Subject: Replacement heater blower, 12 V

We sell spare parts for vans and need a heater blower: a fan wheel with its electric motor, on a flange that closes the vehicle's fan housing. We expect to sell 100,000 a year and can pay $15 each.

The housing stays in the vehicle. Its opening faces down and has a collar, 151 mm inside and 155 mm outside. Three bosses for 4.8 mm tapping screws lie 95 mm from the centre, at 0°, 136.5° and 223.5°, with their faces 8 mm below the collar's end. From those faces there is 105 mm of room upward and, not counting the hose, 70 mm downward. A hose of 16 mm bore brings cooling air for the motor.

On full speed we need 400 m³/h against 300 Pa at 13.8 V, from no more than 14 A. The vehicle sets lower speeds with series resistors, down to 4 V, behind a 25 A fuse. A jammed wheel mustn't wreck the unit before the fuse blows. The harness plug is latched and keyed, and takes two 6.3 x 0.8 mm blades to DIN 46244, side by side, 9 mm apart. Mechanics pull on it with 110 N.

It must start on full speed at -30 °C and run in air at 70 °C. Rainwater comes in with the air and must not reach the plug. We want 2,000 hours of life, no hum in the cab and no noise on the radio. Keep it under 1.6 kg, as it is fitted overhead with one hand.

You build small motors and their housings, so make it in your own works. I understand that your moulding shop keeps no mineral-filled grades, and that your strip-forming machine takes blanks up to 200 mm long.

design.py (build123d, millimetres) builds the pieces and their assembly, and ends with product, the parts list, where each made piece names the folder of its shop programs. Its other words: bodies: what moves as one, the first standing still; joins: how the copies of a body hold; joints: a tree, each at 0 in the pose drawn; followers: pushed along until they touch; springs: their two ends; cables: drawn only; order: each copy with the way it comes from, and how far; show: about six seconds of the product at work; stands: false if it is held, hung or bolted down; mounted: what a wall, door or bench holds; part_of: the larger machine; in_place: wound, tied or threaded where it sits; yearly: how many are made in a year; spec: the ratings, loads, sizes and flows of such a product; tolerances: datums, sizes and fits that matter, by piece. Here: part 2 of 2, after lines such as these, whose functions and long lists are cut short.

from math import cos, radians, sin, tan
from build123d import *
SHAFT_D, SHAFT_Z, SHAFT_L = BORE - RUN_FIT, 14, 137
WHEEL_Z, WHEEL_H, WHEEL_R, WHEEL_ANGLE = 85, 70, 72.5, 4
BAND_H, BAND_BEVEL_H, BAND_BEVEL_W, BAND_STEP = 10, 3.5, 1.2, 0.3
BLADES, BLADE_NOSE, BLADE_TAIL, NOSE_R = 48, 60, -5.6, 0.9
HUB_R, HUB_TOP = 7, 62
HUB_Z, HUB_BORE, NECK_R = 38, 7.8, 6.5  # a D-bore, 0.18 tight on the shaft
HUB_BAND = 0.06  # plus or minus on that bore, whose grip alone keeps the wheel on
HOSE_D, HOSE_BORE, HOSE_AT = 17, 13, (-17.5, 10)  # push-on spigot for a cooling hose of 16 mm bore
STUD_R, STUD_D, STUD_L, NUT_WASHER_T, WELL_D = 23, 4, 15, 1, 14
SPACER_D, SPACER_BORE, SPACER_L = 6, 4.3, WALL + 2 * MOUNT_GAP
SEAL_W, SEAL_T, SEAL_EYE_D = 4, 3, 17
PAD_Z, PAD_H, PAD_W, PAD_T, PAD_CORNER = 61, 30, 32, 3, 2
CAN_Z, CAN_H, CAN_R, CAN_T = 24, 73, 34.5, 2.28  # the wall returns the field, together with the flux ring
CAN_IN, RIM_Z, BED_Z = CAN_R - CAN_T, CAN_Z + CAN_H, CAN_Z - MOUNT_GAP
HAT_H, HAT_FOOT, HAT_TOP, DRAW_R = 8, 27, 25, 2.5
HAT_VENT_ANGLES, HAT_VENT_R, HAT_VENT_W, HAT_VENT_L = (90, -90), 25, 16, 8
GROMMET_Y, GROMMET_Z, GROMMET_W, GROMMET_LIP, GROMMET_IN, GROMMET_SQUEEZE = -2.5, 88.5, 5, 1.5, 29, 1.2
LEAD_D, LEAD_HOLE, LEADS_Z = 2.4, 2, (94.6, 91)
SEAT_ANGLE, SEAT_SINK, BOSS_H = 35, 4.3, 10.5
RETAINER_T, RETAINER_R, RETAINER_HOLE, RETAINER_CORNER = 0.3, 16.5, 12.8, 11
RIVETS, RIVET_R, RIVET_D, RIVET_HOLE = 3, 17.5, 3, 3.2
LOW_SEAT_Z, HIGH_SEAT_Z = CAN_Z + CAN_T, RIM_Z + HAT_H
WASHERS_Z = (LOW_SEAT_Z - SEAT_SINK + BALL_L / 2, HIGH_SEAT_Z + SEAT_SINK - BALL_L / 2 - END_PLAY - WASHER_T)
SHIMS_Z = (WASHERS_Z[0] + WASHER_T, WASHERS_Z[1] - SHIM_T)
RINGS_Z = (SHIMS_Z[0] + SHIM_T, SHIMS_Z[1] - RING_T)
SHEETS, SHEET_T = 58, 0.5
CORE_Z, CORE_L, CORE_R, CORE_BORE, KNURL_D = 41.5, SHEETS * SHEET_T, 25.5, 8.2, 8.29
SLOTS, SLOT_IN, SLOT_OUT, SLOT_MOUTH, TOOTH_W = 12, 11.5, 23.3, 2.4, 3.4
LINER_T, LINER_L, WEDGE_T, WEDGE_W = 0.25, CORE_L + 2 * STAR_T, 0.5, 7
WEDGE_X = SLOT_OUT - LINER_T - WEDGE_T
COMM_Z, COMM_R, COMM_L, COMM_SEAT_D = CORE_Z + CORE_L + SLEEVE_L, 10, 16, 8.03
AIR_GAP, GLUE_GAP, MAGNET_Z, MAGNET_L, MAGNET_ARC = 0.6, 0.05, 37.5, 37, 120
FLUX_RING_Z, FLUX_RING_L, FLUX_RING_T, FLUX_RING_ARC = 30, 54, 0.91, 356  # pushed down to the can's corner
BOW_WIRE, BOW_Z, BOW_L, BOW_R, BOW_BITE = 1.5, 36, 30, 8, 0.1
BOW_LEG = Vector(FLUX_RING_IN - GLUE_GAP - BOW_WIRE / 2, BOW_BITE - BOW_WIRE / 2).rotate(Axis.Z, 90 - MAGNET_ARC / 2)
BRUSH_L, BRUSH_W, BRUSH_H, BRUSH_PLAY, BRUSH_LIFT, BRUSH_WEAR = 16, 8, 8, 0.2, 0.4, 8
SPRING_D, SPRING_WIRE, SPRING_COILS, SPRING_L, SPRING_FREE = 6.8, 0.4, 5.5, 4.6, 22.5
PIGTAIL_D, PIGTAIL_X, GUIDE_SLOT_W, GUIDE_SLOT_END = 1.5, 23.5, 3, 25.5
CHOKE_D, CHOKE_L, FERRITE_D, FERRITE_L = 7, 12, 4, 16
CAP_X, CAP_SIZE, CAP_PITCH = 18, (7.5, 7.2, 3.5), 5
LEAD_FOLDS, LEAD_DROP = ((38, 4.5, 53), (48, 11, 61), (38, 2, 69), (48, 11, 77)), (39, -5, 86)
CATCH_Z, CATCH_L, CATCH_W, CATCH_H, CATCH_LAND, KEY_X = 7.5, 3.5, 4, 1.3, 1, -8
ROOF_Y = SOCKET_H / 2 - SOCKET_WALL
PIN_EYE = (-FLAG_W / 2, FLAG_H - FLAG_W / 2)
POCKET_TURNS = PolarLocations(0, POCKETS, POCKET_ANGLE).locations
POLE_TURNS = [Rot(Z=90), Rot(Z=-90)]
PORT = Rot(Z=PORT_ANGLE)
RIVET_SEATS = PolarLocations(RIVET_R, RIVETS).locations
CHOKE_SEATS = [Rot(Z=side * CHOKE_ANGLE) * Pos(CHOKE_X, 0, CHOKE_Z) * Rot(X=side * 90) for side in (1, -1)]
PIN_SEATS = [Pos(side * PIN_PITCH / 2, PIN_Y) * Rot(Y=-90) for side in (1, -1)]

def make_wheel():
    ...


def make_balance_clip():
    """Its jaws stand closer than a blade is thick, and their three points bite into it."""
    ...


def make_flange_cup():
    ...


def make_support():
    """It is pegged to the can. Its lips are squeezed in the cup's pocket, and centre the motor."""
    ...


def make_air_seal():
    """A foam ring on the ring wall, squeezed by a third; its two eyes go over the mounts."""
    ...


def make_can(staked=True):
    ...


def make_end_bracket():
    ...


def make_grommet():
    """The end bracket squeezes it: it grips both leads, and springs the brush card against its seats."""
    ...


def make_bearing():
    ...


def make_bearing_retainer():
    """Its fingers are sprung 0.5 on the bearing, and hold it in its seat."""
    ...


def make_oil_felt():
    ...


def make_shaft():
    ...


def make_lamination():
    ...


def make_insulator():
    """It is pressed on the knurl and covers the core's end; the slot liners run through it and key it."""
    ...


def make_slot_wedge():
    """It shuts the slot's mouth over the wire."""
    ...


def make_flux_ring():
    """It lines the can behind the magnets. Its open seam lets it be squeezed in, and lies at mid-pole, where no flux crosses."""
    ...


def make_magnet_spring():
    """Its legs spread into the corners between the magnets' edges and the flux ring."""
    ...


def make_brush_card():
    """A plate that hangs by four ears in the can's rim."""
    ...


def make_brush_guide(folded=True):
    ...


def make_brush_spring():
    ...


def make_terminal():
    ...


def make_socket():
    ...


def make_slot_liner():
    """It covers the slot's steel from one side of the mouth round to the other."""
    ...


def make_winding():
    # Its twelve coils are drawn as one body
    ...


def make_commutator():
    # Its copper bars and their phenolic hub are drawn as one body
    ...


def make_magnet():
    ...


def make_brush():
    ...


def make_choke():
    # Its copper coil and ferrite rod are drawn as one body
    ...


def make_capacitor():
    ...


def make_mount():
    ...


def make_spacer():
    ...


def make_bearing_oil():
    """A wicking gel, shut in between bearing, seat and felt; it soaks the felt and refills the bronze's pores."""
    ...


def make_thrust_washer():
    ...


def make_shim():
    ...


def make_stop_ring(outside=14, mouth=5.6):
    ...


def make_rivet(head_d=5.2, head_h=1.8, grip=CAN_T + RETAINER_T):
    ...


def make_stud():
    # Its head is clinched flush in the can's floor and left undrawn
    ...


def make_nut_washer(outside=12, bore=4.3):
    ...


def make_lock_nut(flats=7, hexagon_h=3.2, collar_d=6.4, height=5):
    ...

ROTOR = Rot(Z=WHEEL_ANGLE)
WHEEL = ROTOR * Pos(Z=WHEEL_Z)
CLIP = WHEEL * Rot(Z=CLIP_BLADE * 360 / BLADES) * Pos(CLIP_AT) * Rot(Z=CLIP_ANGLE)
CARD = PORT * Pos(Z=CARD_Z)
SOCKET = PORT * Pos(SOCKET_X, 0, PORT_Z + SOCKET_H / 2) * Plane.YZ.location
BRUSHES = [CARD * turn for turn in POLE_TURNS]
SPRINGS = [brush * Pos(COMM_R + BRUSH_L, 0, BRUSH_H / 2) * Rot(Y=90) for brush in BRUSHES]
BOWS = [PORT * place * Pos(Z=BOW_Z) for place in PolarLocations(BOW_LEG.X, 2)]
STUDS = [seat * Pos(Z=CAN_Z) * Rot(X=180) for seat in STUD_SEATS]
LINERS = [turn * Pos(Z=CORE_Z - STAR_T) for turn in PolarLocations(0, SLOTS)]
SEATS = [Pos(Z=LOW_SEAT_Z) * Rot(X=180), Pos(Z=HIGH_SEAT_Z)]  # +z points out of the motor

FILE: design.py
if __name__ == "__main__":
    lamination, rivet = make_lamination(), make_rivet()
    assembly = Compound(children=[
        Location() * make_flange_cup(),  # Flange cup-1
        *[p * Pos(Z=PAD_Z) * make_support() for p in POCKET_TURNS],  # Support
        *[p * Pos(Z=-CAN_T) * make_stud() for p in STUDS],  # Stud
        *[p * Pos(Z=SPACER_L / 2) * make_mount() for p in STUDS],  # Mount
        *[p * make_spacer() for p in STUDS],  # Spacer
        *[p * Pos(Z=SPACER_L) * make_nut_washer() for p in STUDS],  # Nut washer
        *[p * Pos(Z=SPACER_L + NUT_WASHER_T) * make_lock_nut() for p in STUDS],  # Lock nut
        Pos(Z=(BED_Z + CAN_Z - SEAL_T) / 2) * make_air_seal(),  # Air seal-1
        SOCKET * make_socket(),  # Socket-1
        *[SOCKET * p * make_terminal() for p in PIN_SEATS],  # Terminal
        Pos(Z=CAN_Z) * make_can(),  # Can-1
        CARD * Pos(Z=-GROMMET_SQUEEZE / 2) * make_grommet(),  # Grommet-1
        PORT * POLE_TURNS[0] * Pos(Z=FLUX_RING_Z) * make_flux_ring(),  # Flux ring-1
        *[PORT * p * Pos(Z=MAGNET_Z) * make_magnet() for p in POLE_TURNS],  # Magnet
        *[p * make_magnet_spring() for p in BOWS],  # Magnet spring
        Pos(Z=RIM_Z) * make_end_bracket(),  # End bracket-1
        *[p * Pos(Z=SEAT_SINK) * make_bearing() for p in SEATS],  # Bearing
        *[p * make_bearing_oil() for p in SEATS],  # Bearing oil
        *[p * make_oil_felt() for p in SEATS],  # Oil felt
        *[p * Pos(Z=-RETAINER_T) * make_bearing_retainer() for p in SEATS],  # Bearing retainer
        *[p * q * Pos(Z=CAN_T) * rivet for p in SEATS for q in RIVET_SEATS],  # Rivet
        CARD * make_brush_card(),  # Brush card-1
        *[p * make_brush_guide() for p in BRUSHES],  # Brush guide
        *[p * make_brush() for p in BRUSHES],  # Brush
        *[p * make_brush_spring() for p in SPRINGS],  # Brush spring
        *[CARD * p * make_choke() for p in CHOKE_SEATS],  # Choke
        CARD * Pos(CAP_X, 0) * make_capacitor(),  # Capacitor-1
        ROTOR * Pos(Z=SHAFT_Z) * make_shaft(),  # Shaft-1
        *[Pos(Z=CORE_Z + i * SHEET_T) * lamination for i in range(SHEETS)],  # Lamination
        Pos(Z=CORE_Z) * Rot(X=180) * make_insulator(),  # Insulator-1
        Pos(Z=CORE_Z + CORE_L) * make_insulator(),  # Insulator-2
        *[p * make_slot_liner() for p in LINERS],  # Slot liner
        *[p * Pos(X=WEDGE_X + WEDGE_T / 2) * make_slot_wedge() for p in LINERS],  # Slot wedge
        Pos(Z=CORE_Z + CORE_L / 2) * make_winding(),  # Winding-1
        Pos(Z=COMM_Z) * make_commutator(),  # Commutator-1
        *[Pos(Z=z) * make_stop_ring() for z in RINGS_Z],  # Stop ring
        *[Pos(Z=z) * make_shim() for z in SHIMS_Z],  # Shim
        *[Pos(Z=z) * make_thrust_washer() for z in WASHERS_Z],  # Thrust washer
        WHEEL * make_wheel(),  # Wheel-1
        CLIP * make_balance_clip(),  # Balance clip-1
    ])


def copies(name, count, first=1):
    return [f"{name}-{i}" for i in range(first, first + count)]


def at(place, *point):
    return list((place * Pos(*point)).position)


def way(place, direction):
    return list((place * Pos(*direction)).position - place.position)


def via(place, point, heading, body="frame"):
    return [body, at(place, *point), way(place, heading)]


def wire(d, finish, *through):
    return {"d": d, "finish": finish, "through": through}


def put(direction, travel, *names):
    return {"put": names, "from": direction, "travel": travel}


def made(name, material, finish, **words):
    return {name: {"folder": name.lower().replace(" ", "_"), "material": material, "finish": finish, **words}}


UP, DOWN, OUT, IN = (0, 0, 1), (0, 0, -1), (1, 0, 0), (-1, 0, 0)
LAMINATIONS, WEDGES = copies("Lamination", SHEETS), copies("Slot wedge", SLOTS)
BEARING_SET = ("Bearing", "Bearing oil", "Oil felt", "Bearing retainer")

# Each pole: terminal, lead, choke, pigtail, brush, welded end to end; the capacitor bridges the two leads.
# The leads reach 25 mm out of the window to be welded, and fold into the chute as the socket is snapped in.
CABLES = []
for i, (sign, colour) in enumerate(((1, "black plastic"), (-1, "red plastic"))):
    feed_end, brush_end = [via(CARD * CHOKE_SEATS[i], (0, 0, z), DOWN) for z in (FERRITE_L / 2, -FERRITE_L / 2)]
    CABLES += [
        wire(LEAD_D, colour, via(SOCKET * PIN_SEATS[i], PIN_EYE, (0, 1, 0)),
             *[via(PORT, (x, sign * y, z), UP) for x, y, z in LEAD_FOLDS],
             via(PORT * Pos(LEAD_DROP), (sign * LEAD_D / 2, sign * LEAD_D / 2), UP),
             *[via(PORT, (x, GROMMET_Y, LEADS_Z[i]), IN) for x in (CAN_R + GROMMET_LIP, GROMMET_IN)], feed_end),
        wire(PIGTAIL_D, "copper", brush_end,
             *[via(BRUSHES[i], (PIGTAIL_X, 0, z), DOWN, f"brush {i + 1}") for z in (BRUSH_H + 1, BRUSH_H)]),
        wire(0.5, "tin", via(CARD, (CAP_X + CAP_SIZE[0] / 2, sign * CAP_PITCH / 2, CAP_SIZE[2] / 2), OUT), feed_end)]

product = {
    "name": "Vehicle heater blower, 12 V",
    "yearly": 100000,
    "part_of": "vehicle heater and its scroll housing",  # which has the fuse, switch, speed resistors and cooling hose
    "stands": False,
    "mounted": ["Flange cup-1"],
    "pieces": {
        **made("Wheel", "PP impact copolymer", "#343136 plastic"),
        **made("Flange cup", "PP impact copolymer", "#2b2a2d plastic"),
        **made("Balance clip", "spring steel", "blackened steel", flexible=True),
        **made("Support", "rubber EPDM", "black rubber"),
        **made("Air seal", "foam", "black foam"),
        **made("Grommet", "rubber EPDM", "black rubber"),
        **made("Socket", "PA6", "black plastic"),
        **made("Terminal", "brass C260", "tin"),
        **made("Can", "steel DC01", "zinc steel", set=True),
        **made("End bracket", "steel DC01", "zinc steel"),
        **made("Flux ring", "galvanised steel DX51D", "zinc steel"),
        **made("Magnet spring", "spring steel", "steel", flexible=True),
        **made("Bearing", "sintered bronze", "bronze"),

        **made("Bearing retainer", "spring steel", "blackened steel", flexible=True),
        **made("Oil felt", "felt", "white felt"),
        **made("Shaft", "steel C45", "steel"),
        **made("Lamination", "electrical steel M400-50A", "steel"),  # the strip comes insulated on both faces
        **made("Insulator", "PA6-GF30", "white plastic"),
        **made("Slot wedge", "PET", "white plastic"),
        **made("Brush card", "bakelite", "black plastic"),
        **made("Brush guide", "brass C260", "brass", set=True),
        **made("Brush spring", "spring steel", "steel"),
        "Magnet": {"bought": "ferrite arc magnet R31.1 x 5 x 37, Br 0.38 T, HcJ 450 kA/m", "material": "ferrite",
                   "finish": "dark grey", "grams": 55},
        "Slot liner": {"bought": "creased slot insulation, polyester 0.25 x 32 x 32", "material": "PET", "finish": "white plastic",
                       "grams": 0.35},
        "Winding": {"bought": "enamelled copper wire 0.9 mm, 25 m", "material": "copper", "finish": "copper", "grams": 145},
        "Commutator": {"bought": "commutator, 12 bars, 8 x 20 x 16", "material": "copper", "finish": "copper", "grams": 23},
        "Brush": {"bought": "copper-graphite brush 8 x 8 x 16", "material": "copper graphite", "finish": "dark grey", "grams": 3.5},
        "Choke": {"bought": "rod-core choke 2 uH 15 A", "material": "copper", "finish": "copper", "grams": 4},
        "Capacitor": {"bought": "film capacitor 470 nF 63 V", "finish": "black plastic", "grams": 0.4},
        "Mount": {"bought": "anti-vibration grommet 6 x 8.5 x 12 for a 2 mm wall, 60 Shore A", "material": "rubber EPDM",
                  "finish": "black rubber", "grams": 0.5},
        "Spacer": {"bought": "spacer sleeve 4.3 x 6 x 6", "material": "mild steel S235", "finish": "zinc steel", "grams": 0.6},
        "Bearing oil": {"bought": "wicking oil gel ISO VG 68, 0.35 ml", "material": "grease", "finish": "#c8962d plastic", "grams": 0.3},
        "Stud": {"bought": f"STUD M{STUD_D}x{STUD_L}"},
        "Nut washer": {"bought": f"large washer ISO 7093 M{STUD_D}", "material": "steel DC01", "finish": "zinc steel", "grams": 0.8},
        "Lock nut": {"bought": f"ISO10511 M{STUD_D}"},  # tightened to 2 N m, steel on steel
        "Rivet": {"bought": "RIVET 3x2.6"},
        "Stop ring": {"bought": "DIN6799 7"},
        "Shim": {"bought": "shim ring DIN 988, 8 x 14 x 0.5", "material": "steel DC01", "finish": "steel", "grams": 0.4},
        "Thrust washer": {"bought": "NYLON M8"},
    },

    "bodies": {
        "frame": ["Flange cup-1"],
        "rotor": ["Shaft-1", *LAMINATIONS, *copies("Insulator", 2), *copies("Slot liner", SLOTS), *WEDGES, "Winding-1", "Commutator-1",
                  *copies("Stop ring", 2), *copies("Shim", 2), *copies("Thrust washer", 2), "Wheel-1", "Balance clip-1"],
        "brush 1": ["Brush-1"],
        "brush 2": ["Brush-2"],
    },
    "joins": [
        *[[name, "Shaft-1", "press"] for name in (*LAMINATIONS, *copies("Insulator", 2), "Commutator-1", "Wheel-1")],
        *[[name, "Can-1", "press"] for name in copies("Stud", 2)],
        ["Winding-1", "Commutator-1", "weld"],
        *[[name, f"Slot liner-{i}", "glue"] for i, name in enumerate(WEDGES, 1)],  # by the winding's varnish
        ["Balance clip-1", "Wheel-1", "clamp"],
        ["Can-1", "End bracket-1", "stake"],
        ["Flux ring-1", "Can-1", "glue"],  # with the magnets' acrylic adhesive
        *[[name, "Flux ring-1", "glue"] for name in copies("Magnet", 2)],
        *[[name, "Brush card-1", "stake"] for name in copies("Brush guide", 2)],  # four folded lugs each
        *[[name, "Brush card-1", "glue"] for name in (*copies("Choke", 2), "Capacitor-1")],
        *[["Socket-1", name, "overmould"] for name in copies("Terminal", 2)],
        ["Socket-1", "Flange cup-1", "snap"],
    ],
    "joints": [
        {"name": "run", "type": "hinge", "on": "frame", "moves": "rotor", "at": [0, 0, HIGH_SEAT_Z], "axis": DOWN},
        # A brush goes below 0 only as it wears, and is drawn new
        *[{"name": f"feed {i}", "type": "slide", "on": "frame", "moves": f"brush {i}", "at": at(p), "axis": way(p, UP),
           "range": [-BRUSH_WEAR, BRUSH_LIFT]} for i, p in enumerate(SPRINGS, 1)],
    ],
    "followers": [{"joint": f"feed {i}", "between": [f"Brush-{i}", "Commutator-1"], "toward": -1} for i in (1, 2)],
    "springs": [
        *[{"copy": f"Brush spring-{i}", "from": ["frame", at(p, 0, 0, SPRING_L)], "to": [f"brush {i}", at(p)]}
          for i, p in enumerate(SPRINGS, 1)],
        *[{"copy": f"Magnet spring-{i}", "from": ["frame", at(p, 0, BOW_LEG.Y, BOW_L)], "to": ["frame", at(p, 0, -BOW_LEG.Y, BOW_L)]}
          for i, p in enumerate(BOWS, 1)],
    ],
    "cables": CABLES,
    "order": [
        {"group": "armature", "steps": [
            {"put": ["Shaft-1"]},
            *[put(DOWN, 65, name) for name in (*reversed(LAMINATIONS), "Insulator-1")],  # the core goes on as one stack
            put(UP, 85, "Insulator-2"), put(UP, 75, "Commutator-1"),
            put(DOWN, 50, *copies("Slot liner", SLOTS)), {"put": ["Winding-1"], "in_place": "wound"}, put(DOWN, 50, *WEDGES),
            # Here the winding is varnished, the commutator skimmed and the armature balanced, which is left undrawn
            put(IN, 15, *copies("Stop ring", 2)), put(DOWN, 20, "Shim-1"), put(DOWN, 20, "Thrust washer-1"),
            put(UP, 55, "Shim-2"), put(UP, 55, "Thrust washer-2")]},
        {"group": "bracket", "steps": [
            {"put": ["End bracket-1"]},
            *[put(DOWN, 25, f"{name}-2") for name in BEARING_SET],
            put(UP, 20, *copies("Rivet", RIVETS, RIVETS + 1))]},
        {"group": "card", "steps": [
            {"put": ["Brush card-1"]}, *[put(UP, 15, *copies(name, 2)) for name in ("Brush", "Brush spring", "Brush guide")],
            put(UP, 15, *copies("Choke", 2), "Capacitor-1")]},
        {"group": "motor", "steps": [
            {"put": ["Can-1"]}, put(UP, 95, *copies("Stud", 2)),
            *[put(UP, 90, f"{name}-1") for name in BEARING_SET],
            put(DOWN, 20, *copies("Rivet", RIVETS)), put(UP, 75, "Flux ring-1"),
            put(UP, 70, *copies("Magnet", 2)), put(UP, 70, *copies("Magnet spring", 2)),
            put(UP, 95, "@armature"),
            put(UP, 75, "@card"),  # a fixture holds the brushes back meanwhile
            put(UP, 20, "Grommet-1"), put(UP, 60, "@bracket"),
            *[put(way(p, OUT), 10, f"Support-{i}") for i, p in enumerate(POCKET_TURNS, 1)]]},
        {"group": "connector", "steps": [{"put": copies("Terminal", 2)}, put(way(PORT, OUT), 15, "Socket-1")]},
        {"put": ["Flange cup-1"]}, put(UP, 70, *copies("Mount", 2)), put(DOWN, 25, *copies("Spacer", 2)), put(UP, 70, "Air seal-1"),
        put(UP, 75, "@motor"), put(DOWN, 25, *copies("Nut washer", 2)), put(DOWN, 25, *copies("Lock nut", 2)),
        put(way(PORT, OUT), 20, "@connector"), put(UP, 70, "Wheel-1"), put(way(CLIP, IN), 10, "Balance clip-1"),
    ],
    "tolerances": {"Wheel": {"features": [{"at": [0, -HUB_BORE / 2, (HUB_Z + HUB_TOP) / 2], "size": [-HUB_BAND, HUB_BAND]}]}},
    "spec": {
        "volts": 12, "watts": 165, "size": [None, None, 155], "grams": 1390,  # 12 V nominal; the watts are at 13.8 V
        "loads": [{"joint": "run", "newton_metres": 1.7},  # stalled
                  {"on": "Socket-1", "newtons": 110, "way": way(PORT, OUT), "at": at(SOCKET, 0, ROOF_Y, CATCH_Z)},  # a tug on the plug
                  {"on": "Wheel-1", "newtons": 150, "way": DOWN, "at": at(WHEEL, HUB_R, 0, HUB_TOP)}],  # a fitter's hand
        "flows": [
            {"of": "air", "bar": 0.005, "bore": 2.5, "in": at(WHEEL, BLADE_NOSE / 2, 0, WHEEL_H - BAND_H / 2),
             "out": at(WHEEL * Rot(Z=-180 / BLADES), BLADE_NOSE + 4, 0, WHEEL_H / 2)},
            {"of": "air", "bar": 0.005, "bore": 4, "in": [*HOSE_AT, 2], "out": [0, HAT_VENT_R, RIM_Z + HAT_H / 2]}],
    },
    "show": [{"move": {"run": 130}, "seconds": 2}, {"move": {"run": 650}, "seconds": 4, "steady": True}],
}
